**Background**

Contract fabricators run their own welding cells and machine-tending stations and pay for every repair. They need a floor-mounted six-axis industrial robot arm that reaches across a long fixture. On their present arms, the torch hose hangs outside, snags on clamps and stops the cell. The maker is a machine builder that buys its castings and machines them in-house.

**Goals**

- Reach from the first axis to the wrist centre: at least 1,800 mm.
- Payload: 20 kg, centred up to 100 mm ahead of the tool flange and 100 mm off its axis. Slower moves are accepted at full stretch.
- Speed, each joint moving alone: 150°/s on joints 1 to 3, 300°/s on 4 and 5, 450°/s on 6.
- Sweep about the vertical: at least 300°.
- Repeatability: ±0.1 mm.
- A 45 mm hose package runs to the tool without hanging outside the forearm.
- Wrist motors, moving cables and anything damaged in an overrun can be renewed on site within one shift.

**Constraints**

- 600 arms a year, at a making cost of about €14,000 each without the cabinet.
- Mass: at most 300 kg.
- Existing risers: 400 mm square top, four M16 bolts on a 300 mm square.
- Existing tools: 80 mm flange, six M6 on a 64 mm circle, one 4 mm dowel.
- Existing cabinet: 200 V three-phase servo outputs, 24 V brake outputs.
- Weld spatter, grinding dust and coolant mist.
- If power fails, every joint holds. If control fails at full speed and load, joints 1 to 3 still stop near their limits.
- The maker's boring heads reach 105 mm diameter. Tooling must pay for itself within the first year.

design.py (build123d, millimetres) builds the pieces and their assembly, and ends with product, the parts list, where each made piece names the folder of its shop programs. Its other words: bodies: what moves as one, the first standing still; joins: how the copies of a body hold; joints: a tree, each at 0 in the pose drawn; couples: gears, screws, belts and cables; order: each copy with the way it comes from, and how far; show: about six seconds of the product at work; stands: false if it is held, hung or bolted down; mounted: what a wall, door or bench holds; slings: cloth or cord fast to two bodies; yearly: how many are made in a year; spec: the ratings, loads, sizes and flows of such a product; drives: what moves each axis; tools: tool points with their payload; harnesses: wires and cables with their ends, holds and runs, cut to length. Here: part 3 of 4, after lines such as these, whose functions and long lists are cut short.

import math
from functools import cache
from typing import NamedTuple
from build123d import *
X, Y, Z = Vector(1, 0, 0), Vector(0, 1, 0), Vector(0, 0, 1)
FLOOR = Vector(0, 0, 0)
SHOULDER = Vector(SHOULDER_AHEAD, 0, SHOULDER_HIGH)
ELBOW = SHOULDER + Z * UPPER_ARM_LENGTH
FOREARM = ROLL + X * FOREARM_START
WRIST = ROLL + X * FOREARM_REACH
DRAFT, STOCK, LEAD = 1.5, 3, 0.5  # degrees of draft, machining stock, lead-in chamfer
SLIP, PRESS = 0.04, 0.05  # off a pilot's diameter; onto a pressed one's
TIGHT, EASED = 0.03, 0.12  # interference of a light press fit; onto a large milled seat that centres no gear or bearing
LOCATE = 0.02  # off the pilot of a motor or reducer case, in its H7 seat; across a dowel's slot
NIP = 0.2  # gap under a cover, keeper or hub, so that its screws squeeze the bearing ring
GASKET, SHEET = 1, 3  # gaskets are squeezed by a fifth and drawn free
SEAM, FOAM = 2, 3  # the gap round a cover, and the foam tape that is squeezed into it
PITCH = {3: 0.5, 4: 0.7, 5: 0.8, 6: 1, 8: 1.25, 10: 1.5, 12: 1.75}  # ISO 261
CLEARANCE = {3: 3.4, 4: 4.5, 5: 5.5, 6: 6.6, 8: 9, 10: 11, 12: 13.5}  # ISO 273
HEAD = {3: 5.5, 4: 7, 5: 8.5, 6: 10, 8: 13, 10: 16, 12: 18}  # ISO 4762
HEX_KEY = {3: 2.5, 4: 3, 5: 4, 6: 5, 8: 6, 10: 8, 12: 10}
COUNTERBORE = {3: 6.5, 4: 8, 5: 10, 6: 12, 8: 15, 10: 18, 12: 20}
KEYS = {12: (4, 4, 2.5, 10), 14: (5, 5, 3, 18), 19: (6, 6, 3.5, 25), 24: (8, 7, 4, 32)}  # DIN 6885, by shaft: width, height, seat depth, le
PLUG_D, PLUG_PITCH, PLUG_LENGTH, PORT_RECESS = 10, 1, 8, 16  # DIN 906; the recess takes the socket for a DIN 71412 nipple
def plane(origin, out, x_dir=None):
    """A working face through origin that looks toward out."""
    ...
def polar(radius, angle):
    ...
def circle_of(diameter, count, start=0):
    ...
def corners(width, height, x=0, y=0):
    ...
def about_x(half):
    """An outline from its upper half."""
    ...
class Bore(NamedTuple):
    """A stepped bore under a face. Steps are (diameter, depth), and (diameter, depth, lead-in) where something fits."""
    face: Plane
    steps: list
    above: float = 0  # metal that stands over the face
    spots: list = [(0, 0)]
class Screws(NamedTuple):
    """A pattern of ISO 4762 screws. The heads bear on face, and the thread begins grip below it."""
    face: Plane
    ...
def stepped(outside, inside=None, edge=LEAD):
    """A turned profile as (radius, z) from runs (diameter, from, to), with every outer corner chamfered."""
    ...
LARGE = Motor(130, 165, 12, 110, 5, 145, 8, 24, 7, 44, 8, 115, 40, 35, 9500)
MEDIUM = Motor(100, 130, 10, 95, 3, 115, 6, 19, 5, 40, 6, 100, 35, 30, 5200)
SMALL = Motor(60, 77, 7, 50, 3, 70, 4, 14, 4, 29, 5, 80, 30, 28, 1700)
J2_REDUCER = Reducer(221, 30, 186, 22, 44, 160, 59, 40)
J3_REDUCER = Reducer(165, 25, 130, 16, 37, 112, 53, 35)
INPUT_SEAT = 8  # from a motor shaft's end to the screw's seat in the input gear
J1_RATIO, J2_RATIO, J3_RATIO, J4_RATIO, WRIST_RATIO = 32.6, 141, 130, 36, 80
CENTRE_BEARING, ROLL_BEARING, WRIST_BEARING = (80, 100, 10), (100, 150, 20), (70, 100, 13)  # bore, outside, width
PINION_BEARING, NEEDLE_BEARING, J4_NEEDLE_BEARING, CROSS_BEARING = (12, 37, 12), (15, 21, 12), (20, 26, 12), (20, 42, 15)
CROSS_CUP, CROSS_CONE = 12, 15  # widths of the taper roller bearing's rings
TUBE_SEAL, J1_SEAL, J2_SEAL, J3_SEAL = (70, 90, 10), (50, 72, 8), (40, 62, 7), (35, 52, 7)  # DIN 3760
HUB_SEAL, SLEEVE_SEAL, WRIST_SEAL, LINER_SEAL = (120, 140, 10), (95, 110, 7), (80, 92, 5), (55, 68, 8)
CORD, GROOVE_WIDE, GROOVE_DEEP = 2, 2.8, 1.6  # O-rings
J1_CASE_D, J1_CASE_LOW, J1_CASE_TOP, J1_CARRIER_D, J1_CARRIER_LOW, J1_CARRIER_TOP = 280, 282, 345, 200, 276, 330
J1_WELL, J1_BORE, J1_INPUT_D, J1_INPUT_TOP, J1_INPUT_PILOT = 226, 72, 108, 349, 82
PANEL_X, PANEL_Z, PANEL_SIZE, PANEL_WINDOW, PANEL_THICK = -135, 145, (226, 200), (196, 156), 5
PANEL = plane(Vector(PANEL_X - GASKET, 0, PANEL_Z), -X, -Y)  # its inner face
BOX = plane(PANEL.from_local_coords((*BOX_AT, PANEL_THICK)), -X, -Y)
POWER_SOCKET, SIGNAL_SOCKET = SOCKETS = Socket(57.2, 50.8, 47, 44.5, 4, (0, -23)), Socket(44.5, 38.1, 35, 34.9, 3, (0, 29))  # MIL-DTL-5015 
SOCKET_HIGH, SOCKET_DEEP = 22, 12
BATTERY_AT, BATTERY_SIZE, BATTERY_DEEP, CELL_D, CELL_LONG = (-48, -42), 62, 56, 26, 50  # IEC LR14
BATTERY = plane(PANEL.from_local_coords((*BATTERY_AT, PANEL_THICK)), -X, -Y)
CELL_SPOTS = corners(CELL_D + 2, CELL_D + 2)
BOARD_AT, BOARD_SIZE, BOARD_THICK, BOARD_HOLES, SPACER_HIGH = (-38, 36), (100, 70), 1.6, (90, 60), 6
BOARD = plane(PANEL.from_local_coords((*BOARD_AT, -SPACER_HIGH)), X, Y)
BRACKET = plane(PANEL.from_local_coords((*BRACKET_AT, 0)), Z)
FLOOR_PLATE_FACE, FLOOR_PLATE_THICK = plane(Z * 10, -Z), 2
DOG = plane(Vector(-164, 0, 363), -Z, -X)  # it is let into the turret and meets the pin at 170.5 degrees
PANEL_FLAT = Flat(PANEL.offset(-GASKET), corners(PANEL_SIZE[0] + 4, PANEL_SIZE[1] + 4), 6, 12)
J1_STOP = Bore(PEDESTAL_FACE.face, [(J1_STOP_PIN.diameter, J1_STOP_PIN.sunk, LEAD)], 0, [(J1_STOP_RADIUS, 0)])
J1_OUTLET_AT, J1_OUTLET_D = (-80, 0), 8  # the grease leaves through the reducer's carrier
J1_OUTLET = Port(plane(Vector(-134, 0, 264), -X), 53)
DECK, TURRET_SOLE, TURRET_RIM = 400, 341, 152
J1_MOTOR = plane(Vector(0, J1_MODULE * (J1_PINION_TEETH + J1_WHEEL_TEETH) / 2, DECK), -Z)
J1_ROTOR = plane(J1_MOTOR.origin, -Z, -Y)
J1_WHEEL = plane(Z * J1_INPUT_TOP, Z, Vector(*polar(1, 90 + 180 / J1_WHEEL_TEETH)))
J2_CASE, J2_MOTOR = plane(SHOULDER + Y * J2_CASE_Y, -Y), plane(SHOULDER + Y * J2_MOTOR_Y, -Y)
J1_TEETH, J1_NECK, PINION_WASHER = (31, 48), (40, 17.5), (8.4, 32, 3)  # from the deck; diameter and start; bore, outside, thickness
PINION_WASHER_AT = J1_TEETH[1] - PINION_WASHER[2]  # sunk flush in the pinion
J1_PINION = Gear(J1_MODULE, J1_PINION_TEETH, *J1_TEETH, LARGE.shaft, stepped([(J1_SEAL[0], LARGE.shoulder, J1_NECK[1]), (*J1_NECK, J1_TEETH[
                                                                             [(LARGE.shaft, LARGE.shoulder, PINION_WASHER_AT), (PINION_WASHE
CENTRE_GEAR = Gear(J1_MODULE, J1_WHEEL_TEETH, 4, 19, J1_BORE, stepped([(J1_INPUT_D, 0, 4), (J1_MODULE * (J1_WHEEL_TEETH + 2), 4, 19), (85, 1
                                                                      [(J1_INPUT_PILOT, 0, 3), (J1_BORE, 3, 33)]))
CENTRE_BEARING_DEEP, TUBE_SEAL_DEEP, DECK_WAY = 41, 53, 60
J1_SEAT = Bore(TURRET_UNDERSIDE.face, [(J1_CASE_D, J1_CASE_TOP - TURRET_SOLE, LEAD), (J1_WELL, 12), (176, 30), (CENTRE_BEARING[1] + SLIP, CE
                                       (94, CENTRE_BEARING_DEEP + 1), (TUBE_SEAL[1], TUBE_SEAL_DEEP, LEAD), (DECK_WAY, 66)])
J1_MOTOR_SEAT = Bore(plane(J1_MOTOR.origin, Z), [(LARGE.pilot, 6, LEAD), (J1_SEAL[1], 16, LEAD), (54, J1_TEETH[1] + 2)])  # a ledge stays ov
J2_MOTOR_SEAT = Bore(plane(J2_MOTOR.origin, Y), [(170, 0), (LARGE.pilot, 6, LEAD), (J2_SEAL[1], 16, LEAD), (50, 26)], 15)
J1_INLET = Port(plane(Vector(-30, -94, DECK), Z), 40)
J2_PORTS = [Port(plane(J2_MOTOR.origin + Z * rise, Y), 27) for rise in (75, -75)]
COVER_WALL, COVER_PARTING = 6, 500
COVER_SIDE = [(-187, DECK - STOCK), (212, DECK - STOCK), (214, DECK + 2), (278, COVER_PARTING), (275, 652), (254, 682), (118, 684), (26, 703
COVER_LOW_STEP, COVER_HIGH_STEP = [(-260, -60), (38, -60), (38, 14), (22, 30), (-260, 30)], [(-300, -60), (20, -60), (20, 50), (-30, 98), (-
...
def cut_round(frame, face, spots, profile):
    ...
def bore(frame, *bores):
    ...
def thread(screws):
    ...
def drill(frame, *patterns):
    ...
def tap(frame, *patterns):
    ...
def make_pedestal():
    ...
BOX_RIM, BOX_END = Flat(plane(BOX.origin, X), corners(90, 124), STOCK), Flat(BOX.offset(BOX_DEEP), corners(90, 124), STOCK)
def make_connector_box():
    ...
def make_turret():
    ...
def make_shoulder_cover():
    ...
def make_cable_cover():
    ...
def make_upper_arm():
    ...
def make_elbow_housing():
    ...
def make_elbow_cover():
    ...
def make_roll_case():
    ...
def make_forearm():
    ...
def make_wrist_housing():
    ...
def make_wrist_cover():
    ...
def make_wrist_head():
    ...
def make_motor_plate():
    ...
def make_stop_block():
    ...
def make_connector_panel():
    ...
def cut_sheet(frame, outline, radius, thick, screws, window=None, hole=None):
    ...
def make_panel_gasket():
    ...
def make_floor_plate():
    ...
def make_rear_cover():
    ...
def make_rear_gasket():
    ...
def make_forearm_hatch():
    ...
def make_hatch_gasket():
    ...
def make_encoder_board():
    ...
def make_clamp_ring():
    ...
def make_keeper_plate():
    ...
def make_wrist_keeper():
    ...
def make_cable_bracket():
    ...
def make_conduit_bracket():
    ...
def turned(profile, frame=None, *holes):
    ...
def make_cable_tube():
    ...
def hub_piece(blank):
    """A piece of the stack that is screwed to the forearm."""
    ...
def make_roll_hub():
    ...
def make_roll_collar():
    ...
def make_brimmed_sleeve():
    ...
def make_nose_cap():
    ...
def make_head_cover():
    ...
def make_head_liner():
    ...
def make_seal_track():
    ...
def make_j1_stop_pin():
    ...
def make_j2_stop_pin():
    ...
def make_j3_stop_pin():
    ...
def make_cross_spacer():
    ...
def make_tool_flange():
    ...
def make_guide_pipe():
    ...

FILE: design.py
# ---------------------------------------------------------------- gears
def flank(module, teeth, count, backlash=BACKLASH):
    """One side of a 20 degree involute tooth from root to tip, as (radius, degrees from the tooth's middle)."""
    pitch, pressure = module * teeth / 2, math.radians(20)
    base, root, tip = pitch * math.cos(pressure), pitch - 1.25 * module, pitch + module
    low = max(base, root)
    points = []
    for radius in [root] * (base > root + 0.05) + [low + (tip - low) * k / (count - 1) for k in range(count)]:
        roll = math.acos(min(base / radius, 1))
        points.append((radius, math.degrees((math.pi / 2 - backlash) / teeth + math.tan(pressure) - pressure - math.tan(roll) + roll)))
    return points


def keyway_top(shaft):
    _, high, seat, _ = KEYS[shaft]
    return shaft / 2 - seat + high + 0.3


def toothed_outline(gear, backlash=BACKLASH):
    side, step = flank(gear.module, gear.teeth, 3, backlash), 360 / gear.teeth
    with BuildSketch() as outline:
        with BuildLine(mode=Mode.PRIVATE) as tooth:
            rising, falling, following = ([polar(r, middle + way * a) for r, a in side] for middle, way in ((0, -1), (0, 1), (step, -1)))
            ThreePointArc(*rising[-3:])
            Line(rising[-1], falling[-1])
            ThreePointArc(*falling[-3:])
            Polyline(*falling[-3::-1], *following[:-2])
        make_face([edge for place in PolarLocations(0, gear.teeth).local_locations for edge in tooth.line.moved(place).edges()])
    return outline.sketch


def spur_gear(gear, keyed=True):
    side = flank(gear.module, gear.teeth, 3)
    rim, tip = side[0][0] - gear.module / 4, side[-1][0]
    with BuildPart() as wheel:
        with BuildSketch(Plane.XY.offset(gear.start)):
            add(toothed_outline(gear))
            Circle(rim, mode=Mode.SUBTRACT)
        extrude(amount=gear.end - gear.start, dir=Z)
        with BuildPart():
            revolve(sketch(Plane.XZ, [(rim if tip - LEAD <= r <= tip else r, z) for r, z in gear.profile if r != tip]), axis=Axis.Z)
            if keyed:
                through(Plane.XY, corners(keyway_top(gear.bore), KEYS[gear.bore][0], keyway_top(gear.bore) / 2), Mode.SUBTRACT)
            else:
                drill(J1_WHEEL, CENTRE_SCREWS)
    return wheel.part


def make_centre_gear():
    return spur_gear(CENTRE_GEAR, keyed=False)


def make_j1_pinion():
    return spur_gear(J1_PINION)


def make_j4_motor_gear():
    return spur_gear(J4.driver)


def make_j4_shaft_gear():
    return spur_gear(J4.driven)


def make_j5_motor_gear():
    return spur_gear(J5.driver)


def make_j5_shaft_gear():
    return spur_gear(J5.driven)


def make_j6_motor_gear():
    return spur_gear(J6.driver)


def make_j6_shaft_gear():
    return spur_gear(J6.driven)


def bevel_gap():
    """Half of a mitre gear's tooth gap on the back cone, from the root outward: (height over the pitch cone, half width)."""
    teeth = BEVEL_TEETH * math.sqrt(2)
    side = [polar(radius, 180 / teeth - angle) for radius, angle in flank(BEVEL_MODULE, teeth, 7, BEVEL_BACKLASH)]
    side = [(x - BEVEL_CONE, y) for x, y in side[:1] + side[2:]]
    return side + [tuple(b + (b - a) / 2 for a, b in zip(*side[-2:]))]


def mitre_gear(profile):
    """The cones' apex is the origin; a gap lies on +x."""
    cone, across = (X + Z).normalized(), (X - Z).normalized()
    with BuildPart() as gap:
        loft([sketch(plane(cone * BEVEL_CONE * f, cone, across), [(h * f, w * f) for h, w in about_x(bevel_gap())]) for f in (BEVEL_TOE - 0.01, 1.15)], ruled=True)
    with BuildPart() as gear:
        revolve(sketch(Plane.XZ, profile), axis=Axis.Z)
        with PolarLocations(0, BEVEL_TEETH):
            add(gap.part, mode=Mode.SUBTRACT)
    return gear.part


def key_seat(shaft, at):
    wide, _, deep, long = KEYS[shaft]
    with BuildSketch(plane(Vector(shaft / 2 - deep, 0, at), X, Z)) as slot:
        SlotOverall(long, wide)
    extrude(slot.sketch, amount=deep, mode=Mode.SUBTRACT)


CROSS_SHAFT = plane(WRIST, -Y, X.rotate(Axis.Y, 180 / BEVEL_TEETH))


def make_mitre_shaft():
    with BuildPart() as gear:
        add(mitre_gear(BEVEL_SHAFT))
        with BuildSketch(Plane.XY.offset(SPLINE.start)):
            Circle(CROSS_HUB / 2)
            add(toothed_outline(SPLINE, 0), mode=Mode.SUBTRACT)
        extrude(amount=SPLINE.end - SPLINE.start, dir=Z, mode=Mode.SUBTRACT)
        tap(CROSS_SHAFT, CROSS_SCREW)
    return gear.part


def make_mitre_ring():
    with BuildPart() as gear:
        add(mitre_gear(BEVEL_RING))
        tap(TOOL_AXIS, FLANGE_SCREWS)
    return gear.part


# ---------------------------------------------------------------- bought parts
@cache
def ring(inside, outside, thick):
    with BuildPart() as piece:
        with BuildSketch():
            Circle(outside / 2)
            Circle(inside / 2, mode=Mode.SUBTRACT)
        extrude(amount=thick)
    return piece.part


@cache
def make_cap_screw(size, length):
    with BuildPart() as screw:
        revolve(sketch(Plane.XZ, stepped([(size, -length, 0), (HEAD[size], 0, size)], edge=size / 12)), axis=Axis.Z)
        with BuildSketch(Plane.XY.offset(size)):
            RegularPolygon(HEX_KEY[size] / 2, 6, major_radius=False)
        extrude(amount=-0.55 * size, mode=Mode.SUBTRACT)
    return screw.part


@cache
def make_nut(size, flats, high, insert=0):
    with BuildPart() as nut:
        with BuildSketch():
            RegularPolygon(flats / 2, 6, major_radius=False)
        extrude(amount=high)
        extrude(discs(Plane.XY, flats - 1), amount=high + insert)
        Hole(size / 2)
    return nut.part


@cache
def make_needle_bearing(shaft, cup, long):
    return turned(stepped([(cup + SLIP, 0, long)], [(shaft + SLIP, 0, long)]))  # a drawn cup is oversize until pressed in


@cache
def make_dowel(length):
    return turned(stepped([(DOWEL_D, 0, length)]))


@cache
def make_key(shaft):
    """It lies as on its shaft, which runs along z."""
    wide, high, deep, long = KEYS[shaft]
    with BuildPart() as key:
        with BuildSketch(plane(X * (shaft / 2 - deep), X, Z)):
            SlotOverall(long, wide)
        extrude(amount=high)
    return key.part


@cache
def make_taper_plug():
    with BuildPart() as plug:
        revolve(sketch(Plane.XZ, stepped([(PLUG_D, -PLUG_LENGTH, 0)])), axis=Axis.Z)
        with BuildSketch():
            RegularPolygon(PLUG_D / 4, 6, major_radius=False)
        extrude(amount=-PLUG_LENGTH / 2, mode=Mode.SUBTRACT)
    return plug.part


@cache
def make_core_plug():
    (rim, _), (hole, _) = ARM_WINDOWS.steps
    return turned(stepped([(hole + 1, -10, -6.5), (hole, -6.5, 0), (rim - 4, 0, 2)], [(hole - 3, -10, 0), (0, 0, 2)]))


@cache
def make_o_ring(mean):
    with BuildPart() as seal:
        Torus(mean / 2, CORD / 2)
    return seal.part


def o_ring_groove(frame, mean, face):
    cut_round(frame, face, [(0, 0)], corners(GROOVE_WIDE, GROOVE_DEEP, mean / 2, -GROOVE_DEEP / 2))


def o_ring_place(face):
    return face.offset(CORD / 2 - GROOVE_DEEP).location


@cache
def make_lip_seal(shaft, outside, wide, dust_lip=False):
    """The air side lies on z = 0."""
    r, rim = shaft / 2, outside / 2 + 0.12  # the rubber rim is oversize
    wiper = [(r + 1, 1), (r, 0.4), (r, 0)] if dust_lip else [(r + 1, 0)]
    return turned([*wiper, (rim, 0), (rim, wide), (rim - 1.5, wide), (rim - 1.5, 1.5), (r + 2.5, 1.5), (r + 2.5, wide - 1), (r + 0.6, wide - 1), (r - 0.1, wide - 2), (r + 1, wide / 3)])


def make_v_ring():
    """It is stretched on the pipe, and its lip presses on the face z = 0."""
    r = PIPE_D / 2
    return turned([(r - 0.7, 2), (r + 5, -0.3), (r + 5.4, 0.7), (r + 1.5, 2.8), (r + 5, 2.8), (r + 3, 7), (r - 0.7, 7)])

def make_shoulder_seal():
    """It lies on the turret's wall, under the cover's rim."""
    left = COVER_LOW_STEP[1][0]
    rim = [(left, DECK - STOCK), COVER_SIDE[1], *COVER_SIDE[3:7], (left + 3, 700), (left, COVER_PARTING)]
    with BuildPart() as tape:
        with BuildSketch(Plane.XZ):
            add(sketch(Plane.XY, rim))
            add(sketch(Plane.XY, rim, inset=COVER_WALL), mode=Mode.SUBTRACT)
            Rectangle(1000, 2 * (DECK + 6), mode=Mode.SUBTRACT)
        extrude(amount=FOAM, dir=Y)
    return tape.part


def make_hood_seal():
    """It runs along the deck and round the cables' way."""
    (wide, thick), end = HOOD_TAPE, HOOD_PLAN[4][0]
    left, right = NOTCH_X - NOTCH_WIDE / 2, NOTCH_X + NOTCH_WIDE / 2
    outline = [(end, 0), (end, wide), (right + wide, wide), (right + wide, NOTCH_HIGH + wide), (left - wide, NOTCH_HIGH + wide), (left - wide, 0), (left, 0), (left, NOTCH_HIGH), (right, NOTCH_HIGH), (right, 0)]
    with BuildPart() as tape:
        extrude(sketch(Plane.XY, outline), amount=thick)
    return tape.part


def make_elbow_seal():
    """It runs round the cover's rim and along both edges of the shelf."""
    with BuildPart() as tape:
        with BuildSketch(Plane.XZ.offset(-ELBOW_PARTING)):
            add(sketch(Plane.XY, ELBOW_COVER))
            add(sketch(Plane.XY, ELBOW_COVER, inset=ELBOW_TAPE), mode=Mode.SUBTRACT)
            add(sketch(Plane.XY, ELBOW_COVER_GAP, inset=SEAM), mode=Mode.SUBTRACT)
        extrude(amount=FOAM, dir=Y)
        for (x, _), (_, z), inward in ((ELBOW_COVER[0], ELBOW_SHELF[1], 1), (ELBOW_COVER[4], ELBOW_SHELF[4], -1)):
            loft([sketch(Plane.XZ.offset(-y), corners(ELBOW_TAPE, FOAM, x + inward * (ELBOW_TAPE / 2 + draft), z + draft - FOAM / 2)) for y, draft in ((ELBOW_PARTING, 0), (SHELF_EDGE, SHELF_DRAFT))])
    return tape.part


@cache
def make_taper_ring(outer):
    """The cup's back lies on z = 0. The rollers are one cone on the inner ring."""
    (inside, outside, wide), start = CROSS_BEARING, CROSS_BEARING[2] - CROSS_CONE

    def track(z, under=0):
        return 16.5 + z * math.tan(math.radians(13)) - under, z

    if outer:
        return turned([track(0), (outside / 2 - 1, 0), (outside / 2, 1), (outside / 2, CROSS_CUP), track(CROSS_CUP)])
    return turned([(inside / 2, start), track(start, 4), track(start + 1, 0.05), track(CROSS_CUP - 1, 0.05), track(wide, 4.5), (inside / 2 + 1, wide), (inside / 2, wide - 1)])


@cache
def make_bearing_ring(size, outer):
    """The rolling elements are one ridge on the inner ring."""
    inside, outside, wide = size
    pitch, middle, gap = (inside + outside) / 4, wide / 2, (outside - inside) / 20
    ridge = min(wide / 4, (outside - inside) / 8)
    if outer:
        rim, lip, edge = outside / 2, pitch + gap, 0.7
        return turned([(lip, 0), (rim - edge, 0), (rim, edge), (rim, wide - edge), (rim - edge, wide), (lip, wide), (lip, middle + ridge - gap + 0.05), (pitch + ridge + 0.05, middle), (lip, middle - ridge + gap - 0.05)])
    seat, lip = inside / 2, pitch - gap
    return turned([(seat, LEAD), (seat + LEAD, 0), (lip, 0), (lip, middle - ridge), (pitch, middle - ridge), (pitch + ridge, middle), (pitch, middle + ridge), (lip, middle + ridge), (lip, wide), (seat + LEAD, wide), (seat, wide - LEAD)])


def main_bearings(diameter, rows, mode):
    """A reducer's two rows of balls: ridges on its carrier, or their tracks in its case."""
    size = 5 if mode == Mode.ADD else 5.05
    for z in rows:
        revolve(sketch(Plane.XZ, [(diameter / 2 - 1, z - size - 1), (diameter / 2 + size, z), (diameter / 2 - 1, z + size + 1)]), axis=Axis.Z, mode=mode)


J1_BALL_ROWS = (J1_CASE_LOW + 10, J1_CARRIER_TOP - 10)


def make_j1_reducer_case():
    with BuildPart() as case:
        revolve(sketch(Plane.XZ, stepped([(J1_CASE_D - LOCATE, J1_CASE_LOW, J1_CASE_TOP)], [(J1_CARRIER_D + 1, J1_CASE_LOW, J1_CARRIER_TOP), (J1_WELL, J1_CARRIER_TOP, J1_CASE_TOP)])), axis=Axis.Z)
        main_bearings(J1_CARRIER_D, J1_BALL_ROWS, Mode.SUBTRACT)
        o_ring_groove(FLOOR, *J1_CASE_RING)
        drill(FLOOR, J1_CASE_SCREWS)
    return case.part


def make_j1_reducer_carrier():
    crank_gear, recess = 40, J1_CARRIER_TOP - 12
    with BuildPart() as carrier:
        revolve(sketch(Plane.XZ, stepped([(J1_CARRIER_D - SLIP, J1_CARRIER_LOW, J1_CARRIER_TOP)], [(J1_BORE, J1_CARRIER_LOW, recess), (J1_INPUT_D + 0.1, recess, J1_CARRIER_TOP)])), axis=Axis.Z)
        main_bearings(J1_CARRIER_D, J1_BALL_ROWS, Mode.ADD)
        extrude(discs(Plane.XY.offset(J1_CARRIER_TOP), crank_gear, circle_of(J1_INPUT_D + crank_gear + 2, 3, 30)), amount=10)
        extrude(discs(Plane.XY.offset(J1_CARRIER_LOW), J1_OUTLET_D, [J1_OUTLET_AT]), amount=J1_CARRIER_TOP - J1_CARRIER_LOW, mode=Mode.SUBTRACT)
        o_ring_groove(FLOOR, *J1_CARRIER_RING)
        o_ring_groove(FLOOR, *J1_OUTLET_RING)
        tap(FLOOR, J1_CARRIER_SCREWS)
    return carrier.part


def make_j1_reducer_input():
    low = J1_CARRIER_TOP - 11.9 - J1_INPUT_TOP
    return turned(stepped([(J1_INPUT_D, low, 0), (J1_INPUT_PILOT - SLIP, 0, 2.5)], [(J1_BORE, low, 2.5)]), J1_WHEEL, thread(CENTRE_SCREWS))


def make_reducer_case(unit, frame, screws, seal):
    with BuildPart() as case:
        runs = [(unit.pilot - LOCATE, -unit.pilot_deep, 0), (unit.outside, 0, unit.flange), (unit.pilot, unit.flange, unit.collar)]
        revolve(sketch(Plane.XZ, stepped(runs, [(unit.carrier + 1, -unit.pilot_deep, unit.collar)])), axis=Axis.Z)
        main_bearings(unit.carrier, (10 - unit.pilot_deep, unit.collar - 10), Mode.SUBTRACT)
        o_ring_groove(frame, *seal)
        tap(frame, screws)
    return case.part


def make_reducer_carrier(unit, frame, screws, seal):
    with BuildPart() as carrier:
        revolve(sketch(Plane.XZ, stepped([(unit.carrier - SLIP, 2 - unit.pilot_deep, unit.output)], [(unit.shank + 2, 2 - unit.pilot_deep, unit.output)])), axis=Axis.Z)
        main_bearings(unit.carrier, (10 - unit.pilot_deep, unit.collar - 10), Mode.ADD)
        o_ring_groove(frame, *seal)
        drill(frame, screws)
    return carrier.part


def make_reducer_input(unit, motor, screw, tip):
    seat, step = motor.shaft_end + INPUT_SEAT, motor.shaft_end + 20
    inside = [(motor.shaft, motor.shoulder, motor.shaft_end + 1), (CLEARANCE[screw.size], motor.shaft_end + 1, seat), (COUNTERBORE[screw.size], seat, tip)]
    with BuildPart() as gear:
        revolve(sketch(Plane.XZ, stepped([(unit.shank, motor.shoulder, step), (motor.shaft + 2, step, tip)], inside)), axis=Axis.Z)
        extrude(sketch(Plane.XY, corners(keyway_top(motor.shaft), KEYS[motor.shaft][0], keyway_top(motor.shaft) / 2)), amount=motor.shaft_end, mode=Mode.SUBTRACT)
    return gear.part


def hypoid_ring(profile, face, way, outside, inside, teeth):
    """A ring whose slanted teeth end at the plane z = face and look along way."""
    with BuildPart() as gear:
        revolve(sketch(Plane.XZ, profile), axis=Axis.Z)
        with BuildSketch(Plane.XY.offset(face)):
            with PolarLocations((outside + inside) / 4, teeth):
                Rectangle(0.8 * (outside - inside), inside / teeth, rotation=30)
        extrude(amount=-way * 1.2 * outside / teeth, mode=Mode.SUBTRACT)
    return gear.part


def make_j4_hypoid_ring():
    face, end = J4_PINION_X + J4.head / 2 + MESH_GAP, RING_END - NIP
    runs = [(RING_D, face, ROLL_BEARING_X - 2), (RING_D - 20, ROLL_BEARING_X - 2, ROLL_BEARING_X), (ROLL_BEARING[0], ROLL_BEARING_X, end)]
    inside = [(RING_INSIDE, face, RING_PILOT), (SLEEVE_SEAL[0], RING_PILOT, RING_WEB), (PIPE_D + 1, RING_WEB, end)]
    return hub_piece(hypoid_ring(stepped(runs, inside), face, -1, RING_D, RING_INSIDE, J4_STARTS * J4_RATIO))


def make_j5_hypoid_ring():
    face = -J5.shaft.Y - PINION_HEAD / 2 - MESH_GAP
    runs = [(WRIST_BEARING[0], TILT_SPIGOT + NIP, TILT_BEARING_END), (WRIST_SEAL[0], TILT_BEARING_END, TILT_BEARING_END + 1), (WRIST_RING_D, TILT_BEARING_END + 1, face)]
    with BuildPart() as gear:
        add(hypoid_ring(stepped(runs, [(CROSS_BEARING[1] + 2, TILT_SPIGOT + NIP, TILT_RING_WEB), (WRIST_RING_INSIDE, TILT_RING_WEB, face)]), face, 1, WRIST_RING_D, WRIST_RING_INSIDE, WRIST_RATIO))
        drill(TILT_AXIS, TILT_SCREWS)
    return gear.part


def make_j6_hypoid_ring():
    face, shaft, end = -J6.shaft.Y + PINION_HEAD / 2 + MESH_GAP, CROSS_BEARING[0], SPIN_RING_END + 1
    runs = [(CROSS_HUB, CROSS_END, face), (WRIST_RING_D, face, end)]
    inside = [(shaft, CROSS_END, SPLINE.start), (SPLINE.module * (SPLINE.teeth - 2), SPLINE.start, end)]
    with BuildPart() as gear:
        add(hypoid_ring(stepped(runs, inside), face, -1, WRIST_RING_D, WRIST_RING_INSIDE, WRIST_RATIO))
        with Locations((0, 0, face)):
            add(ring(CROSS_HUB, WRIST_RING_INSIDE, 4), mode=Mode.SUBTRACT)
        extrude(toothed_outline(SPLINE, TIGHT / SPLINE.module), amount=end, dir=Z, mode=Mode.SUBTRACT)
    return gear.part


def make_hypoid_pinion(stage):
    """Its head is drawn at its pitch diameter."""
    seat, shoulder, head = PINION_BEARING[0], STAGE_FLOOR + 2 * PINION_BEARING[2], stage.tip - PINION_FACE
    (collar, long), journal, neck = PINION_COLLAR, stage.needle[0], head - PINION_NECK
    shank = [(collar, shoulder, shoulder + long), (journal, shoulder + long, neck)] if journal < collar else [(journal, shoulder, neck)]
    runs = [(PINION_NUT, *STAGE_THREAD), (seat, STAGE_THREAD[1], shoulder), *shank, (stage.head - 0.6, neck, head), (stage.head, head, stage.tip)]
    with BuildPart() as pinion:
        revolve(sketch(Plane.XZ, stepped(runs)), axis=Axis.Z)
        key_seat(seat, PINION_KEY_AT)
    return pinion.part


def motor_key_at(motor):
    return (motor.shoulder + motor.shaft_end) / 2


@cache
def make_motor_stator(motor):
    with BuildPart() as stator:
        with BuildSketch():
            Rectangle(motor.square, motor.square)
            Circle(motor.corner / 2, mode=Mode.INTERSECT)
            with PolarLocations(motor.bolt_circle / 2, 4, 45):
                Circle(CLEARANCE[motor.screw] / 2, mode=Mode.SUBTRACT)
        extrude(amount=-motor.flange)
        extrude(sketch(Plane.XY, octagon(motor.square)), amount=-motor.stator)
        revolve(sketch(Plane.XZ, stepped([(motor.pilot - LOCATE, -2, motor.pilot_high)])), axis=Axis.Z)
        extrude(discs(Plane.XY.offset(-motor.flange), 0.55 * motor.square + 1), amount=2 * motor.flange - motor.stator, mode=Mode.SUBTRACT)
        Hole((motor.shaft + 6.1) / 2)
        if motor == SMALL:
            o_ring_groove(FLOOR, MOTOR_RING, Plane.XY)
    return stator.part


@cache
def make_motor_rotor(motor):
    journal, core, disc = motor.shaft + 6, (motor.flange + 0.1 - motor.stator, -motor.flange - 0.1), (-motor.stator - 8, -motor.stator - 3)
    runs = [(journal, -motor.stator - motor.brake - 8, disc[0]), (0.7 * motor.square, *disc), (journal, disc[1], core[0]), (0.55 * motor.square, *core),
            (journal, core[1], motor.shoulder), (motor.shaft, motor.shoulder, motor.shaft_end)]
    with BuildPart() as rotor:
        revolve(sketch(Plane.XZ, stepped(runs)), axis=Axis.Z)
        key_seat(motor.shaft, motor_key_at(motor))
        tap(FLOOR, rotor_hole(motor))
    return rotor.part


def rotor_hole(motor):
    return Screws(Plane.XY.offset(motor.shaft_end), [(0, 0)], motor.end_screw, 2.5 * motor.end_screw, 0)


def motor_socket(mouth, out, diameter):
    long = diameter + 8
    extrude(discs(plane(mouth, out), diameter), amount=-long)
    foot = mouth - out * (long - diameter / 2)
    inward = Vector(-foot.X, -foot.Y, 0)
    inward -= out * inward.dot(out)
    if inward.length > 20:  # an angled socket stands on a neck
        extrude(discs(plane(foot, inward.normalized(), out), diameter - 3), amount=inward.length / 2)
    with Locations(plane(mouth, -out)):
        add(ring(diameter - 6, diameter - 2, diameter / 2), mode=Mode.SUBTRACT)


def make_motor_brake(motor, sockets=()):
    with BuildPart() as brake:
        extrude(sketch(Plane.XY.offset(-motor.stator), octagon(motor.square)), amount=-motor.brake)
        for socket in sockets:
            motor_socket(*socket)
        extrude(discs(Plane.XY.offset(-motor.stator), 0.7 * motor.square + 2), amount=-9, mode=Mode.SUBTRACT)
        extrude(discs(Plane.XY.offset(-motor.stator), motor.shaft + 8), amount=-motor.brake, mode=Mode.SUBTRACT)
    return brake.part


def make_motor_encoder(motor, sockets):
    start = -motor.stator - motor.brake
    with BuildPart() as encoder:
        revolve(sketch(Plane.XZ, stepped([(motor.square / 2 + 26, start - motor.encoder, start)], edge=2)), axis=Axis.Z)
        for socket in sockets:
            motor_socket(*socket)
        extrude(discs(Plane.XY.offset(start), motor.shaft + 8), amount=-10, mode=Mode.SUBTRACT)
    return encoder.part


def make_panel_socket(shell):
    with BuildPart() as socket:
        with BuildSketch():
            RectangleRounded(shell.flange, shell.flange, 4)
            with GridLocations(shell.holes, shell.holes, 2, 2):
                Circle(CLEARANCE[shell.screw] / 2, mode=Mode.SUBTRACT)
        extrude(amount=SHEET)
        revolve(sketch(Plane.XZ, stepped([(shell.back, -SOCKET_DEEP, 1), (shell.barrel, 1, SOCKET_HIGH)])), axis=Axis.Z)
        with BuildSketch(Plane.XY.offset(SOCKET_HIGH)):
            Circle(shell.barrel / 2 - 2.5)
            with Locations((0, shell.barrel / 2 - 2.5)):
                Rectangle(3, 4, mode=Mode.SUBTRACT)  # polarising key
        extrude(amount=-14, mode=Mode.SUBTRACT)
    return socket.part


def make_battery_holder():
    with BuildPart() as holder:
        extrude(sketch(Plane.XY, corners(BATTERY_SIZE, BATTERY_SIZE), 12), amount=BATTERY_DEEP)
        with BuildSketch():
            SlotCenterToCenter(math.dist(*BATTERY_SCREWS.spots), 12)
        extrude(amount=BATTERY_SCREWS.grip)
        extrude(discs(Plane.XY.offset(BATTERY_DEEP), CELL_D + 0.4, CELL_SPOTS), amount=-CELL_LONG, mode=Mode.SUBTRACT)
        drill(BATTERY, BATTERY_SCREWS)
        tap(BATTERY, BATTERY_CAP_SCREW)
    return holder.part


def make_battery_cap():
    return cut_sheet(BATTERY.offset(BATTERY_DEEP), corners(BATTERY_SIZE, BATTERY_SIZE), 12, BATTERY_CAP_SCREW.grip, BATTERY_CAP_SCREW)


@cache
def make_cell():
    return turned(stepped([(CELL_D, 0, CELL_LONG - 1.5), (7, CELL_LONG - 1.5, CELL_LONG)]))


@cache
def make_conduit_fitting():
    with BuildPart() as fitting:
        with BuildSketch():
            SlotCenterToCenter(FITTING_EARS, 14)
        extrude(amount=FITTING_FLANGE)
        revolve(sketch(Plane.XZ, stepped([(FITTING_D - 2, 0, FITTING_LONG / 2), (FITTING_D, FITTING_LONG / 2, FITTING_LONG)])), axis=Axis.Z)
        bore(FLOOR, Bore(Plane.XY.offset(FITTING_LONG), [(CONDUIT_D, FITTING_LONG - 3, 1), (FITTING_BORE, FITTING_LONG)]))
        drill(FITTINGS[0], FITTING_SCREWS[0])
    return fitting.part


def make_conduit_elbow():
    with BuildPart() as elbow:
        with BuildSketch():
            SlotCenterToCenter(FITTING_EARS, 14)
            Circle(FITTING_D / 2 - 1)
            Circle(FITTING_BORE / 2, mode=Mode.SUBTRACT)
        extrude(amount=FITTING_FLANGE)
        with BuildSketch(Plane.XY.offset(FITTING_FLANGE)):
            Circle(CONDUIT_D / 2)
            Circle(FITTING_BORE / 2, mode=Mode.SUBTRACT)
        revolve(axis=BEND_AXIS, revolution_arc=BEND_ANGLE)
        add(revolved(stepped([(FITTING_D - 4, 0, BEND_SOCKET)], [(FITTING_BORE, 0, 3), (CONDUIT_D, 3, BEND_SOCKET)]), BEND_MOUTH))
        drill(TURRET_FITTING, FITTING_SCREWS[0])
    return elbow.part


def clip_eye(bundle):
    return Vector(bundle / 2 + CLIP_TAB, 0, bundle / 2 + CLIP_BAND)


@cache
def make_p_clip(bundle):
    eye = plane(clip_eye(bundle), Y)
    with BuildPart() as clip:
        extrude(sketch(Plane.XY, corners(eye.origin.X + 7, CLIP_WIDE, (eye.origin.X - 7) / 2)), amount=CLIP_BAND)
        extrude(discs(eye, bundle + 2 * CLIP_BAND - 0.4), amount=CLIP_WIDE / 2, both=True)
        extrude(discs(eye, bundle), amount=CLIP_WIDE, both=True, mode=Mode.SUBTRACT)
        Hole(CLEARANCE[CLIP_SCREWS[0].size] / 2)
    return clip.part


@cache
def make_pipe_clip():
    with BuildPart() as clip:
        with BuildSketch():
            for band, mode in ((1.5, Mode.ADD), (0, Mode.SUBTRACT)):
                Circle(PIPE_D / 2 + band, mode=mode)
                with Locations(PIPE_CLIP_EYE):
                    Circle(LOOP_D / 2 + band, mode=mode)
        extrude(amount=PIPE_CLIP_WIDE / 2, both=True)
    return clip.part


GAITER_ENDS = [within(ELBOW, face).offset(FITTING_LONG - GAITER_CUFF) for face in FITTINGS[2:]]


def gaiter_path():
    start, end = GAITER_ENDS
    with BuildLine(mode=Mode.PRIVATE) as path:
        FilletPolyline(start.origin, start.offset(GAITER_LEG).origin, *GAITER_WAY, end.offset(GAITER_LEG).origin, end.origin, radius=GAITER_BEND)
    return path.wire()


def make_cable_gaiter():
    """A sleeve of coated cloth, which keeps spatter off the upper conduit."""
    with BuildPart() as gaiter:
        with BuildSketch(GAITER_ENDS[0]):
            Circle(CONDUIT_D / 2)
            Circle(CONDUIT_D / 2 - GAITER_WALL, mode=Mode.SUBTRACT)
        sweep(path=gaiter_path())
    return gaiter.part


@cache
def make_cable_grommet():
    """It grips the conduit's end, and the bundle behind that. The fitting's ring clamps the sleeve's cuff on it."""
    socket = GAITER_CUFF - GROMMET_WAIST
    return turned(stepped([(CONDUIT_D - 2 * GAITER_WALL, 0, GAITER_CUFF)], [(INNER_CONDUIT_D, 0, socket), (ARM_BUNDLE, socket, GAITER_CUFF)], 1))


# ---------------------------------------------------------------- assembly
def screws_of(size, length):
    return [place * make_cap_screw(size, length) for pattern in SCREWS if (pattern.size, pattern.length) == (size, length) for place in pattern.places]


def along(frame, distance, flipped=False):
    return frame.offset(distance).location * Rot(180 * flipped, 0, 0)


PINION_BEARINGS = [along(stage.seat, at) for stage in STAGES for at in (STAGE_FLOOR, STAGE_FLOOR + PINION_BEARING[2])]
NUT_SEAT = NUT_RECESS[1] - NUT_WASHER[2]
PORTS = [J1_INLET, J1_OUTLET, *J2_PORTS, ARM_PORT, J3_INLET, J3_OUTLET, J4_DRAIN, CASE_PORT, *WRIST_FILLERS, *WRIST_DRAINS, HEAD_PORT]
CROSS_BEARINGS = [along(TILT_AXIS, at, flipped) for at, flipped in zip(CROSS_BEARINGS_AT, (True, False))]
STOP_PINS = [stop.face.location * Pos(*stop.spots[0]) for stop in (J1_STOP, J2_STOP, J3_STOP)]

if __name__ == "__main__":
    wrist_brake, wrist_encoder = make_motor_brake(SMALL), make_motor_encoder(SMALL, WRIST_SOCKETS)
    hatch, hatch_gasket = make_forearm_hatch(), make_hatch_gasket()
    assembly = Compound(children=[
        Location(FLOOR) * make_pedestal(),  # Pedestal-1
        Location(FLOOR) * make_cable_tube(),  # Cable tube-1
        STOP_PINS[0] * make_j1_stop_pin(),  # J1 stop pin-1
        FLOOR_PLATE_FACE.location * make_floor_plate(),  # Floor plate-1
        PANEL_FLAT.face.location * make_panel_gasket(),  # Panel gasket-1
        PANEL.location * make_connector_panel(),  # Connector panel-1
        BOX.location * make_connector_box(),  # Connector box-1
        BOX_END.face.location * Pos(*POWER_SOCKET.spot) * make_panel_socket(POWER_SOCKET),  # Power socket-1
        BOX_END.face.location * Pos(*SIGNAL_SOCKET.spot) * make_panel_socket(SIGNAL_SOCKET),  # Signal socket-1
        along(BATTERY, -PANEL_THICK) * turned(LEAD_BUSH),  # Lead bush-1
        BATTERY.location * make_battery_holder(),  # Battery holder-1
        along(BATTERY, BATTERY_DEEP) * make_battery_cap(),  # Battery cap-1
        *[along(BATTERY, BATTERY_DEEP - CELL_LONG) * Pos(*spot) * make_cell() for spot in CELL_SPOTS],  # Cell
        BOARD.location * make_encoder_board(),  # Encoder board-1
        *[along(BOARD, -SPACER_HIGH) * Pos(*spot) * ring(3.2, 6, SPACER_HIGH) for spot in BOARD_SCREWS.spots],  # Board spacer
        BRACKET.location * make_cable_bracket(),  # Cable bracket-1
        *[face.location * make_p_clip(TRUNK_D) for face in (BASE_CLIP, TURRET_CLIP)],  # Trunk clip
        along(BASE_CLIP, -SHEET, True) * make_nut(5, 8, 4.7),  # Clip nut-1
        Location(FLOOR) * make_j1_reducer_carrier(),  # J1 reducer carrier-1
        Location(FLOOR) * make_j1_reducer_case(),  # J1 reducer case-1
        J1_WHEEL.location * make_j1_reducer_input(),  # J1 reducer input-1
        J1_WHEEL.location * make_centre_gear(),  # Centre gear-1
        along(J1_SEAT.face, -CENTRE_BEARING_DEEP) * make_bearing_ring(CENTRE_BEARING, True),  # Centre bearing outer ring-1
        along(J1_SEAT.face, -CENTRE_BEARING_DEEP) * make_bearing_ring(CENTRE_BEARING, False),  # Centre bearing inner ring-1
        along(J1_SEAT.face, -TUBE_SEAL_DEEP) * make_lip_seal(*TUBE_SEAL),  # Tube seal-1
        Location(FLOOR) * make_turret(),  # Turret-1
        DOG.location * make_stop_block(),  # Stop block-1
        along(TURRET_CLIP, -CLIP_RISER) * ring(5.3, 14, CLIP_RISER),  # Clip spacer-1
        along(J1_MOTOR, J1_MOTOR_SEAT.steps[1][1] - J1_SEAL[2]) * make_lip_seal(*J1_SEAL),  # J1 seal-1
        J1_MOTOR.location * make_motor_stator(LARGE),  # J1 motor stator-1
        J1_ROTOR.location * make_motor_rotor(LARGE),  # J1 motor rotor-1
        J1_MOTOR.location * make_motor_brake(LARGE, J1_SOCKETS[:1]),  # J1 motor brake-1
        J1_MOTOR.location * make_motor_encoder(LARGE, J1_SOCKETS[1:]),  # J1 motor encoder-1
        J1_ROTOR.location * make_j1_pinion(),  # J1 pinion-1
        along(J1_ROTOR, PINION_WASHER_AT) * ring(*PINION_WASHER),  # Pinion washer-1
        *[along(frame, motor_key_at(LARGE)) * make_key(LARGE.shaft) for frame in (J1_ROTOR, J2_MOTOR)],  # Key 8x7
        *[along(screw.face, 0, True) * ring(*LARGE_END_SEAL) for screw in (J1_END_SCREW, J2_END_SCREW)],  # Sealing washer M8
        J2_CASE.location * make_reducer_case(J2_REDUCER, J2_CASE, J2_CASE_SCREWS, J2_CASE_RING),  # J2 reducer case-1
        J2_CASE.location * make_reducer_carrier(J2_REDUCER, J2_CASE, J2_ARM_SCREWS, J2_CARRIER_RING),  # J2 reducer carrier-1
        J2_MOTOR.location * make_reducer_input(J2_REDUCER, LARGE, J2_END_SCREW, 115),  # J2 reducer input-1
        along(J2_MOTOR, J2_MOTOR_SEAT.steps[2][1] - J2_SEAL[2]) * make_lip_seal(*J2_SEAL),  # J2 seal-1
        J2_MOTOR.location * make_motor_stator(LARGE),  # J2 motor stator-1
        J2_MOTOR.location * make_motor_rotor(LARGE),  # J2 motor rotor-1

        J2_MOTOR.location * make_motor_brake(LARGE, J2_SOCKETS[:1]),  # J2 motor brake-1
        J2_MOTOR.location * make_motor_encoder(LARGE, J2_SOCKETS[1:]),  # J2 motor encoder-1
        Location(FLOOR) * make_shoulder_cover(),  # Shoulder cover-1
        Location(FLOOR) * make_shoulder_seal(),  # Shoulder seal-1
        HOOD_SEAM.location * make_hood_seal(),  # Hood seal-1
        Location(FLOOR) * make_cable_cover(),  # Cable cover-1
        STAND.location * make_conduit_bracket(),  # Conduit bracket-1
        TURRET_FITTING.location * make_conduit_elbow(),  # Conduit elbow-1
        *[face.location * make_conduit_fitting() for face in FITTINGS[1:]],  # Conduit fitting
        Location(SHOULDER) * make_upper_arm(),  # Upper arm-1
        *[ARM_WINDOWS.face.location * Pos(*spot) * make_core_plug() for spot in ARM_WINDOWS.spots],  # Core plug
        *[face.location * make_p_clip(ARM_BUNDLE) for face in ARM_CLIPS],  # Arm clip
        STOP_PINS[1] * make_j2_stop_pin(),  # J2 stop pin-1
        STOP_PINS[1] * ring(J2_STOP_PIN.diameter, BUFFER_D, J2_STOP_PIN.free),  # J2 stop buffer-1
        STOP_PINS[2] * make_j3_stop_pin(),  # J3 stop pin-1
        STOP_PINS[2] * ring(J3_STOP_PIN.diameter, BUFFER_D, J3_STOP_PIN.free),  # J3 stop buffer-1
        J3_CASE.location * make_reducer_case(J3_REDUCER, J3_CASE, J3_CASE_SCREWS, J3_CASE_RING),  # J3 reducer case-1
        J3_CASE.location * make_reducer_carrier(J3_REDUCER, J3_CASE, J3_ARM_SCREWS, J3_CARRIER_RING),  # J3 reducer carrier-1
        J3_MOTOR.location * make_reducer_input(J3_REDUCER, MEDIUM, J3_END_SCREW, 85),  # J3 reducer input-1
        Location(ELBOW) * make_elbow_housing(),  # Elbow housing-1
        along(J3_MOTOR, J3_MOTOR_SEAT.steps[2][1] - J3_SEAL[2]) * make_lip_seal(*J3_SEAL),  # J3 seal-1
        J3_MOTOR.location * make_motor_stator(MEDIUM),  # J3 motor stator-1
        J3_MOTOR.location * make_motor_rotor(MEDIUM),  # J3 motor rotor-1
        J3_MOTOR.location * make_motor_brake(MEDIUM, J3_SOCKETS[:1]),  # J3 motor brake-1
        J3_MOTOR.location * make_motor_encoder(MEDIUM, J3_SOCKETS[1:]),  # J3 motor encoder-1
        along(J3_MOTOR, motor_key_at(MEDIUM)) * make_key(MEDIUM.shaft),  # Key 6x6-1
        along(J3_END_SCREW.face, 0, True) * ring(*MEDIUM_END_SEAL),  # Sealing washer M6-1
        Location(ELBOW) * make_elbow_cover(),  # Elbow cover-1
        Location(ELBOW) * make_elbow_seal(),  # Elbow seal-1
        *[along(SHELF_DOWELS.face, -DOWEL_LONG / 2) * Pos(*spot) * make_dowel(DOWEL_LONG) for spot in ELBOW_DOWELS],  # Elbow dowel
        Location(ELBOW) * make_roll_case(),  # Roll case-1
        J4.motor.location * make_motor_stator(SMALL),  # J4 motor stator-1
        J4.rotor.location * make_motor_rotor(SMALL),  # J4 motor rotor-1
        J4.motor.location * make_motor_brake(SMALL, J4_SOCKETS[:1]),  # J4 motor brake-1
        J4.motor.location * make_motor_encoder(SMALL, J4_SOCKETS[1:]),  # J4 motor encoder-1
        *[stage.motor.location * make_motor_stator(SMALL) for stage in (J5, J6)],  # Wrist motor stator
        *[stage.rotor.location * make_motor_rotor(SMALL) for stage in (J5, J6)],  # Wrist motor rotor
        *[stage.motor.location * wrist_brake for stage in (J5, J6)],  # Wrist motor brake
        *[stage.motor.location * wrist_encoder for stage in (J5, J6)],  # Wrist motor encoder
        *[along(stage.rotor, motor_key_at(SMALL)) * make_key(SMALL.shaft) for stage in STAGES],  # Key 5x5
        J4.rotor.location * make_j4_motor_gear(),  # J4 motor gear-1
        J5.rotor.location * make_j5_motor_gear(),  # J5 motor gear-1
        J6.rotor.location * make_j6_motor_gear(),  # J6 motor gear-1
        *[along(stage.rotor, STAGE_TEETH[1]) * ring(*GEAR_WASHER) for stage in STAGES],  # Gear washer
        J4.pinion.location * make_j4_shaft_gear(),  # J4 shaft gear-1
        J5.pinion.location * make_j5_shaft_gear(),  # J5 shaft gear-1
        J6.pinion.location * make_j6_shaft_gear(),  # J6 shaft gear-1
        J4.pinion.location * make_hypoid_pinion(J4),  # J4 hypoid pinion-1
        J5.pinion.location * make_hypoid_pinion(J5),  # J5 hypoid pinion-1
        J6.pinion.location * make_hypoid_pinion(J6),  # J6 hypoid pinion-1
        *[along(stage.pinion, PINION_KEY_AT) * make_key(PINION_BEARING[0]) for stage in STAGES],  # Key 4x4
        *[along(stage.pinion, NUT_SEAT) * ring(*NUT_WASHER) for stage in STAGES],  # Nut washer
        *[along(stage.pinion, NUT_SEAT, True) * make_nut(PINION_NUT, 13, 6.8, 2.4) for stage in STAGES],  # Lock nut
        *[place * make_bearing_ring(PINION_BEARING, True) for place in PINION_BEARINGS],  # Pinion bearing outer ring
        *[place * make_bearing_ring(PINION_BEARING, False) for place in PINION_BEARINGS],  # Pinion bearing inner ring
        along(J4.seat, J4.front, True) * make_needle_bearing(*J4.needle),  # J4 needle bearing-1
        *[along(stage.seat, stage.front, True) * make_needle_bearing(*stage.needle) for stage in (J5, J6)],  # Needle bearing
        along(J4.seat, STAGE_FLOOR - KEEPER_THICK) * make_keeper_plate(),  # Keeper plate-1
        KEEPER_FACE.location * make_wrist_keeper(),  # Wrist keeper-1
        ROLL_AXIS.location * make_j4_hypoid_ring(),  # J4 hypoid ring-1
        along(ROLL_AXIS, ROLL_BEARING_X) * make_bearing_ring(ROLL_BEARING, True),  # Roll bearing outer ring-1
        along(ROLL_AXIS, ROLL_BEARING_X) * make_bearing_ring(ROLL_BEARING, False),  # Roll bearing inner ring-1
        ROLL_AXIS.location * make_roll_hub(),  # Roll hub-1
        ROLL_AXIS.location * make_roll_collar(),  # Roll collar-1
        along(ROLL_AXIS, COLLAR_END, True) * make_lip_seal(*HUB_SEAL, True),  # Hub seal-1
        along(ROLL_SEAT.face, -ROLL_SEAT.steps[2][1]) * make_lip_seal(*SLEEVE_SEAL),  # Sleeve seal-1
        ROLL_AXIS.location * make_brimmed_sleeve(),  # Brimmed sleeve-1
        along(ROLL_AXIS, PIPE_START) * make_guide_pipe(),  # Guide pipe-1
        *[face.location * make_pipe_clip() for face in PIPE_CLIPS],  # Pipe clip
        along(REAR_FACE, GASKET, True) * make_v_ring(),  # Pipe seal-1
        Location(ELBOW) * make_cable_gaiter(),  # Cable gaiter-1
        *[along(face, FITTING_LONG, True) * make_cable_grommet() for face in (ELBOW_FITTING, UPPER_FITTING)],  # Cable grommet
        LOOP_CLIP.location * make_p_clip(LOOP_D),  # Loop clip-1
        REAR_FACE.location * make_rear_gasket(),  # Rear gasket-1
        along(REAR_FACE, GASKET) * make_rear_cover(),  # Rear cover-1
        Location(FOREARM) * make_forearm(),  # Forearm-1
        *[face.location * hatch_gasket for face in HATCHES],  # Hatch gasket
        *[along(face, GASKET) * hatch for face in HATCHES],  # Forearm hatch
        PLATE.location * make_motor_plate(),  # Motor plate-1
        *[along(PLATE, (STAGE_WALL - WRIST_DOWEL_LONG) / 2) * Pos(*spot) * make_dowel(WRIST_DOWEL_LONG) for spot in WRIST_DOWELS],  # Wrist dowel
        Location(WRIST) * make_wrist_housing(),  # Wrist housing-1
        along(TILT_AXIS, HOUSING_INNER) * make_lip_seal(*WRIST_SEAL, True),  # Wrist seal-1
        along(TOOL_AXIS, NOSE_TIP, True) * make_lip_seal(*WRIST_SEAL, True),  # Wrist seal-2
        *[place * make_bearing_ring(WRIST_BEARING, True) for place in (along(TILT_AXIS, TILT_BEARING_AT), along(TOOL_AXIS, SPIN_BEARING_AT))],  # Wrist bearing outer ring
        *[place * make_bearing_ring(WRIST_BEARING, False) for place in (along(TILT_AXIS, TILT_BEARING_AT), along(TOOL_AXIS, SPIN_BEARING_AT))],  # Wrist bearing inner ring
        along(TILT_AXIS, TILT_BEARING_END) * make_clamp_ring(),  # Clamp ring-1
        TILT_AXIS.location * make_j5_hypoid_ring(),  # J5 hypoid ring-1
        CROSS_SHAFT.location * make_j6_hypoid_ring(),  # J6 hypoid ring-1
        along(CROSS_SHAFT, SPIN_RING_END + 1) * ring(*PINION_WASHER),  # Pinion washer-2
        CROSS_SHAFT.location * make_mitre_shaft(),  # Mitre shaft-1
        TILT_AXIS.location * make_cross_spacer(),  # Cross spacer-1
        along(TILT_AXIS, CROSS_HUB_END) * ring(*SHAFT_SHIM),  # Shaft shim-1
        *[place * make_taper_ring(True) for place in CROSS_BEARINGS],  # Cross bearing outer ring
        *[place * make_taper_ring(False) for place in CROSS_BEARINGS],  # Cross bearing inner ring
        TILT_AXIS.location * make_wrist_cover(),  # Wrist cover-1
        Location(WRIST) * make_wrist_head(),  # Wrist head-1
        TILT_AXIS.location * make_seal_track(),  # Seal track-1
        HEAD_CHAMBER.face.location * make_head_cover(),  # Head cover-1
        TOOL_AXIS.location * make_head_liner(),  # Head liner-1
        along(TOOL_AXIS, -HEAD_BACK) * make_lip_seal(*LINER_SEAL, True),  # Liner seal-1
        along(TOOL_AXIS, BEVEL_BACK) * ring(*RING_SHIM),  # Ring shim-1
        TOOL_AXIS.location * make_mitre_ring(),  # Mitre ring-1
        TOOL_AXIS.location * make_nose_cap(),  # Nose cap-1
        TOOL_AXIS.location * make_tool_flange(),  # Tool flange-1
        *[place * ring(*BONDED_SEAL) for place in FLANGE_HOLES.places],  # Sealing washer
        *[port.face.location * make_taper_plug() for port in PORTS],  # Taper plug
        o_ring_place(J1_CARRIER_RING[1]) * make_o_ring(J1_CARRIER_RING[0]),  # O-ring 76x2-1
        o_ring_place(J1_OUTLET_RING[1]) * make_o_ring(J1_OUTLET_RING[0]),  # O-ring 12x2-1
        o_ring_place(J2_CASE_RING[1]) * make_o_ring(J2_CASE_RING[0]),  # O-ring 188x2-1
        o_ring_place(J1_CASE_RING[1]) * make_o_ring(J1_CASE_RING[0]),  # O-ring 232x2-1
        o_ring_place(J2_CARRIER_RING[1]) * make_o_ring(J2_CARRIER_RING[0]),  # O-ring 152x2-1
        o_ring_place(J3_CASE_RING[1]) * make_o_ring(J3_CASE_RING[0]),  # O-ring 132x2-1
        o_ring_place(J3_CARRIER_RING[1]) * make_o_ring(J3_CARRIER_RING[0]),  # O-ring 102x2-1
        *[o_ring_place(stage.motor) * make_o_ring(MOTOR_RING) for stage in STAGES],  # O-ring 52x2
        *screws_of(3, 8),  # Screw M3x8
        *screws_of(3, 12),  # Screw M3x12
        *screws_of(4, 6),  # Screw M4x6
        *screws_of(4, 10),  # Screw M4x10
        *screws_of(4, 14),  # Screw M4x14
        *screws_of(4, 25),  # Screw M4x25
        *screws_of(5, 8),  # Screw M5x8
        *screws_of(5, 10),  # Screw M5x10
        *screws_of(5, 12),  # Screw M5x12
        *screws_of(5, 16),  # Screw M5x16
        *screws_of(5, 20),  # Screw M5x20
        *screws_of(5, 25),  # Screw M5x25
        *screws_of(6, 16),  # Screw M6x16
        *screws_of(6, 20),  # Screw M6x20
        *screws_of(6, 30),  # Screw M6x30
        *screws_of(6, 50),  # Screw M6x50
        *screws_of(6, 80),  # Screw M6x80
        *screws_of(8, 16),  # Screw M8x16
        *screws_of(8, 20),  # Screw M8x20
        *screws_of(8, 25),  # Screw M8x25
        *screws_of(8, 30),  # Screw M8x30
        *screws_of(8, 50),  # Screw M8x50
        *screws_of(10, 30),  # Screw M10x30
        *screws_of(10, 50),  # Screw M10x50
        *screws_of(12, 40),  # Screw M12x40
        *screws_of(12, 65),  # Screw M12x65
    ])


# ---------------------------------------------------------------- product
YELLOW, DARK, LIGHT, BLACK = "#d8d400 paint", "#4a4a4a paint", "#a8a8a8 paint", "#161616 paint"
ALLOY, GEAR_STEEL = "aluminium A356", "case-hardening steel 16MnCr5"  # the foundry heat-treats the load-bearing A356 castings to T6


def xyz(vector):
    return [round(v, 3) + 0.0 for v in vector]


def copies(name, *numbers):
    return [f"{name}-{n}" for n in numbers]


def named(*patterns):
    """The copies that make up screw patterns."""
    names = []
    for pattern in patterns:
        before = SCREWS[:[p is pattern for p in SCREWS].index(True)]
        first = sum(len(p.spots) for p in before if (p.size, p.length) == (pattern.size, pattern.length))
        names += copies(f"Screw M{pattern.size}x{pattern.length}", *range(first + 1, first + 1 + len(pattern.spots)))
    return names


def tapped(frame, screws):
    face = within(frame, thread(screws).face)
    return [{"male": False, "d": screws.size, "pitch": PITCH[screws.size], "from": xyz(face.from_local_coords((*spot, 0))), "to": xyz(face.from_local_coords((*spot, -screws.thread_depth)))} for spot in screws.spots]


def made(material, finish, *names):
    return {name: {"folder": name.lower().replace(" ", "_"), "material": material, "finish": finish} for name in names}


def bought(what, material, finish, grams, threads=None):
    return {"bought": what, "material": material, "finish": finish, "grams": grams, **({"threads": threads} if threads else {})}


def motor_pieces(name, motor, rating):
    what = f"AC servo motor 200 V {rating}, {motor.square} flange, with 24 V spring brake and absolute encoder"
    return {f"{name} motor stator": bought(what, "steel", BLACK, round(0.56 * motor.grams)),
            f"{name} motor rotor": bought(what, "steel", "ground steel", round(0.25 * motor.grams), tapped(FLOOR, rotor_hole(motor))),
            f"{name} motor brake": bought(what, "steel", BLACK, round(0.16 * motor.grams)),
            f"{name} motor encoder": bought(what, "PBT-GF30", "#c0281e plastic", round(0.03 * motor.grams))}


def bearing_pieces(name, what, grams, outer=0.55):
    return {f"{name} {side} ring": bought(what, "bearing steel", "ground steel", round(share * grams)) for side, share in (("outer", outer), ("inner", 1 - outer))}


def lip_seal(size, grams, kind="A", lip="nbr"):
    return bought("rotary shaft seal {} x {} x {}, type {}, {}".format(*size, kind, lip), "rubber", "black rubber", grams)


def sealing_washer(screws, size, grams):
    return bought("bonded sealing washer M{}, {} x {} x {}, steel ring with an nbr lip".format(screws.size, *size), "steel", "zinc steel", grams)


def foam_tape(wide, thick, grams):
    return bought(f"self-adhesive sealing tape {wide} x {thick}, closed-cell EPDM foam", "foam", "black rubber", grams)


def parallel_key(shaft):
    wide, high, _, long = KEYS[shaft]
    return bought(f"parallel key DIN6885 A {wide}x{high}x{long}", "steel", "steel", round(wide * high * long * 0.0075, 1))


J1_UNIT = f"hollow cycloidal reducer {J1_CASE_D} mm, {J1_RATIO} to 1, 1180 N m, with main bearings and output seal"
J2_UNIT = f"cycloidal reducer size 125, {J2_RATIO} to 1, 1225 N m, with main bearings and output seal"
J3_UNIT = f"cycloidal reducer {J3_REDUCER.outside} mm, {J3_RATIO} to 1, 500 N m, with main bearings and output seal"
J4_UNIT = f"lapped hypoid reducer set {RING_D} mm, {J4_RATIO} to 1, {J4_STARTS} starts on {J4_STARTS * J4_RATIO} teeth, hardened"
J5_UNIT = f"lapped hypoid reducer set {WRIST_RING_D} mm, {WRIST_RATIO} to 1, hardened, bolted ring"
J6_UNIT = f"lapped hypoid reducer set {WRIST_RING_D} mm, {WRIST_RATIO} to 1, hardened, splined ring"
PINION_THREAD = [{"male": True, "d": PINION_NUT, "pitch": PITCH[PINION_NUT], "from": [0, 0, STAGE_THREAD[1]], "to": [0, 0, STAGE_THREAD[0]]}]
CELL_HOLDER = "battery holder 4 x C with screwed cap, spring contacts and leads, 6 V"

PIECES = {
    **made("cast iron", DARK, "Pedestal"),
    **made("ductile iron", YELLOW, "Turret", "Upper arm"),  # the foundry austempers the upper arm to EN-GJS-1050-6
    **made(ALLOY, YELLOW, "Shoulder cover", "Cable cover", "Elbow housing", "Elbow cover", "Roll case", "Forearm", "Wrist housing", "Wrist cover"),
    **made(ALLOY, LIGHT, "Connector box"),
    **made(ALLOY, BLACK, "Wrist head"),
    **made("aluminium 6061-T6", YELLOW, "Motor plate", "Roll collar"),
    **made("aluminium 6061-T6", BLACK, "Nose cap", "Head cover"),
    **made("aluminium 5052-H32", YELLOW, "Rear cover", "Forearm hatch"),
    **made("mild steel S235", DARK, "Connector panel"),
    **made("mild steel S235", YELLOW, "Conduit bracket"),
    **made("mild steel S235", "zinc steel", "Cable bracket", "Floor plate", "Clamp ring", "Keeper plate", "Wrist keeper"),
    **made("stainless steel 304", "stainless steel", "Guide pipe"),
    **made("steel C45", "blackened steel", "Cable tube", "Brimmed sleeve"),
    **made("steel C45", "steel", "Cross spacer"),
    **made("structural steel S355", "blackened steel", "J1 stop pin", "J2 stop pin", "J3 stop pin"),
    **made("alloy steel 42CrMo4", "blackened steel", "Roll hub", "Tool flange", "Head liner", "Stop block", "Seal track"),
    **made(GEAR_STEEL, "steel", "Centre gear", "J1 pinion", "J4 motor gear", "J4 shaft gear", "J5 motor gear", "J5 shaft gear", "J6 motor gear", "J6 shaft gear", "Mitre shaft", "Mitre ring"),
    **made("rubber NBR", "black rubber", "Panel gasket", "Rear gasket", "Hatch gasket"),
    **made("FR4", "green", "Encoder board"),
    **motor_pieces("J1", LARGE, "2.5 kW, 12 N m at stall, 4500 rpm, straight sockets"), **motor_pieces("J2", LARGE, "2.5 kW, 12 N m at stall, 4500 rpm, angled sockets"),
    **motor_pieces("J3", MEDIUM, "1.5 kW 4.9 N m"),
    **motor_pieces("J4", SMALL, "400 W 1.3 N m, shaft seal, side sockets"), **motor_pieces("Wrist", SMALL, "400 W 1.3 N m, shaft seal, rear sockets"),
    "J1 reducer case": bought(J1_UNIT, "steel", BLACK, 11500), "J1 reducer carrier": bought(J1_UNIT, "steel", "blackened steel", 10500, tapped(FLOOR, J1_CARRIER_SCREWS)),
    "J1 reducer input": bought(J1_UNIT, "steel", "ground steel", 1200, tapped(J1_WHEEL, CENTRE_SCREWS)),
    "J2 reducer case": bought(J2_UNIT, "steel", BLACK, 5000, tapped(J2_CASE, J2_CASE_SCREWS)), "J2 reducer carrier": bought(J2_UNIT, "steel", "blackened steel", 8900), "J2 reducer input": bought(J2_UNIT, "steel", "ground steel", 550),
    "J3 reducer case": bought(J3_UNIT, "steel", BLACK, 2700, tapped(J3_CASE, J3_CASE_SCREWS)), "J3 reducer carrier": bought(J3_UNIT, "steel", "blackened steel", 3900), "J3 reducer input": bought(J3_UNIT, "steel", "ground steel", 350),
    "J4 hypoid ring": bought(J4_UNIT, "steel", "ground steel", 1550), "J4 hypoid pinion": bought(J4_UNIT, "steel", "ground steel", 150, PINION_THREAD),
    "J5 hypoid ring": bought(J5_UNIT, "steel", "ground steel", 330), "J5 hypoid pinion": bought(J5_UNIT, "steel", "ground steel", 240, PINION_THREAD),
    "J6 hypoid ring": bought(J6_UNIT, "steel", "ground steel", 520), "J6 hypoid pinion": bought(J6_UNIT, "steel", "ground steel", 240, PINION_THREAD),
    **bearing_pieces("Centre bearing", "deep groove ball bearing 61816, 80 x 100 x 10, 13 kN", 150),
    **bearing_pieces("Roll bearing", "crossed roller bearing 100 x 150 x 20, split outer ring, 50.9 kN", 1450),
    **bearing_pieces("Wrist bearing", "crossed roller bearing 70 x 100 x 13, split outer ring, 27.7 kN", 350),
    **bearing_pieces("Pinion bearing", "angular contact ball bearing 7301 B, 12 x 37 x 12, 10.6 kN, matched back to back", 60),
    "Needle bearing": bought("drawn cup needle roller bearing HK1512, 15 x 21 x 12, 9.4 kN", "bearing steel", "ground steel", 11),
    "J4 needle bearing": bought("drawn cup needle roller bearing HK2012, 20 x 26 x 12, 10 kN", "bearing steel", "ground steel", 14),
    **bearing_pieces("Cross bearing", "taper roller bearing 32004, 20 x 42 x 15, 24 kN", 98, 0.33),
    "Shaft shim": bought("shim ring DIN988 {} x {} x {}".format(*SHAFT_SHIM), "steel", "steel", 2.4), "Ring shim": bought("shim ring {} x {} x {}".format(*RING_SHIM), "steel", "steel", 4.6),
    "Tube seal": lip_seal(TUBE_SEAL, 55), "J1 seal": lip_seal(J1_SEAL, 35, lip="fkm"), "J2 seal": lip_seal(J2_SEAL, 26, lip="fkm"), "J3 seal": lip_seal(J3_SEAL, 18, lip="fkm"),
    "Hub seal": lip_seal(HUB_SEAL, 90, "AS"), "Sleeve seal": lip_seal(SLEEVE_SEAL, 38), "Wrist seal": lip_seal(WRIST_SEAL, 18, "AS"), "Liner seal": lip_seal(LINER_SEAL, 18, "AS"),
    "Pipe seal": bought(f"V-ring seal type A for a {PIPE_D} mm shaft, nbr", "rubber", "black rubber", 5),
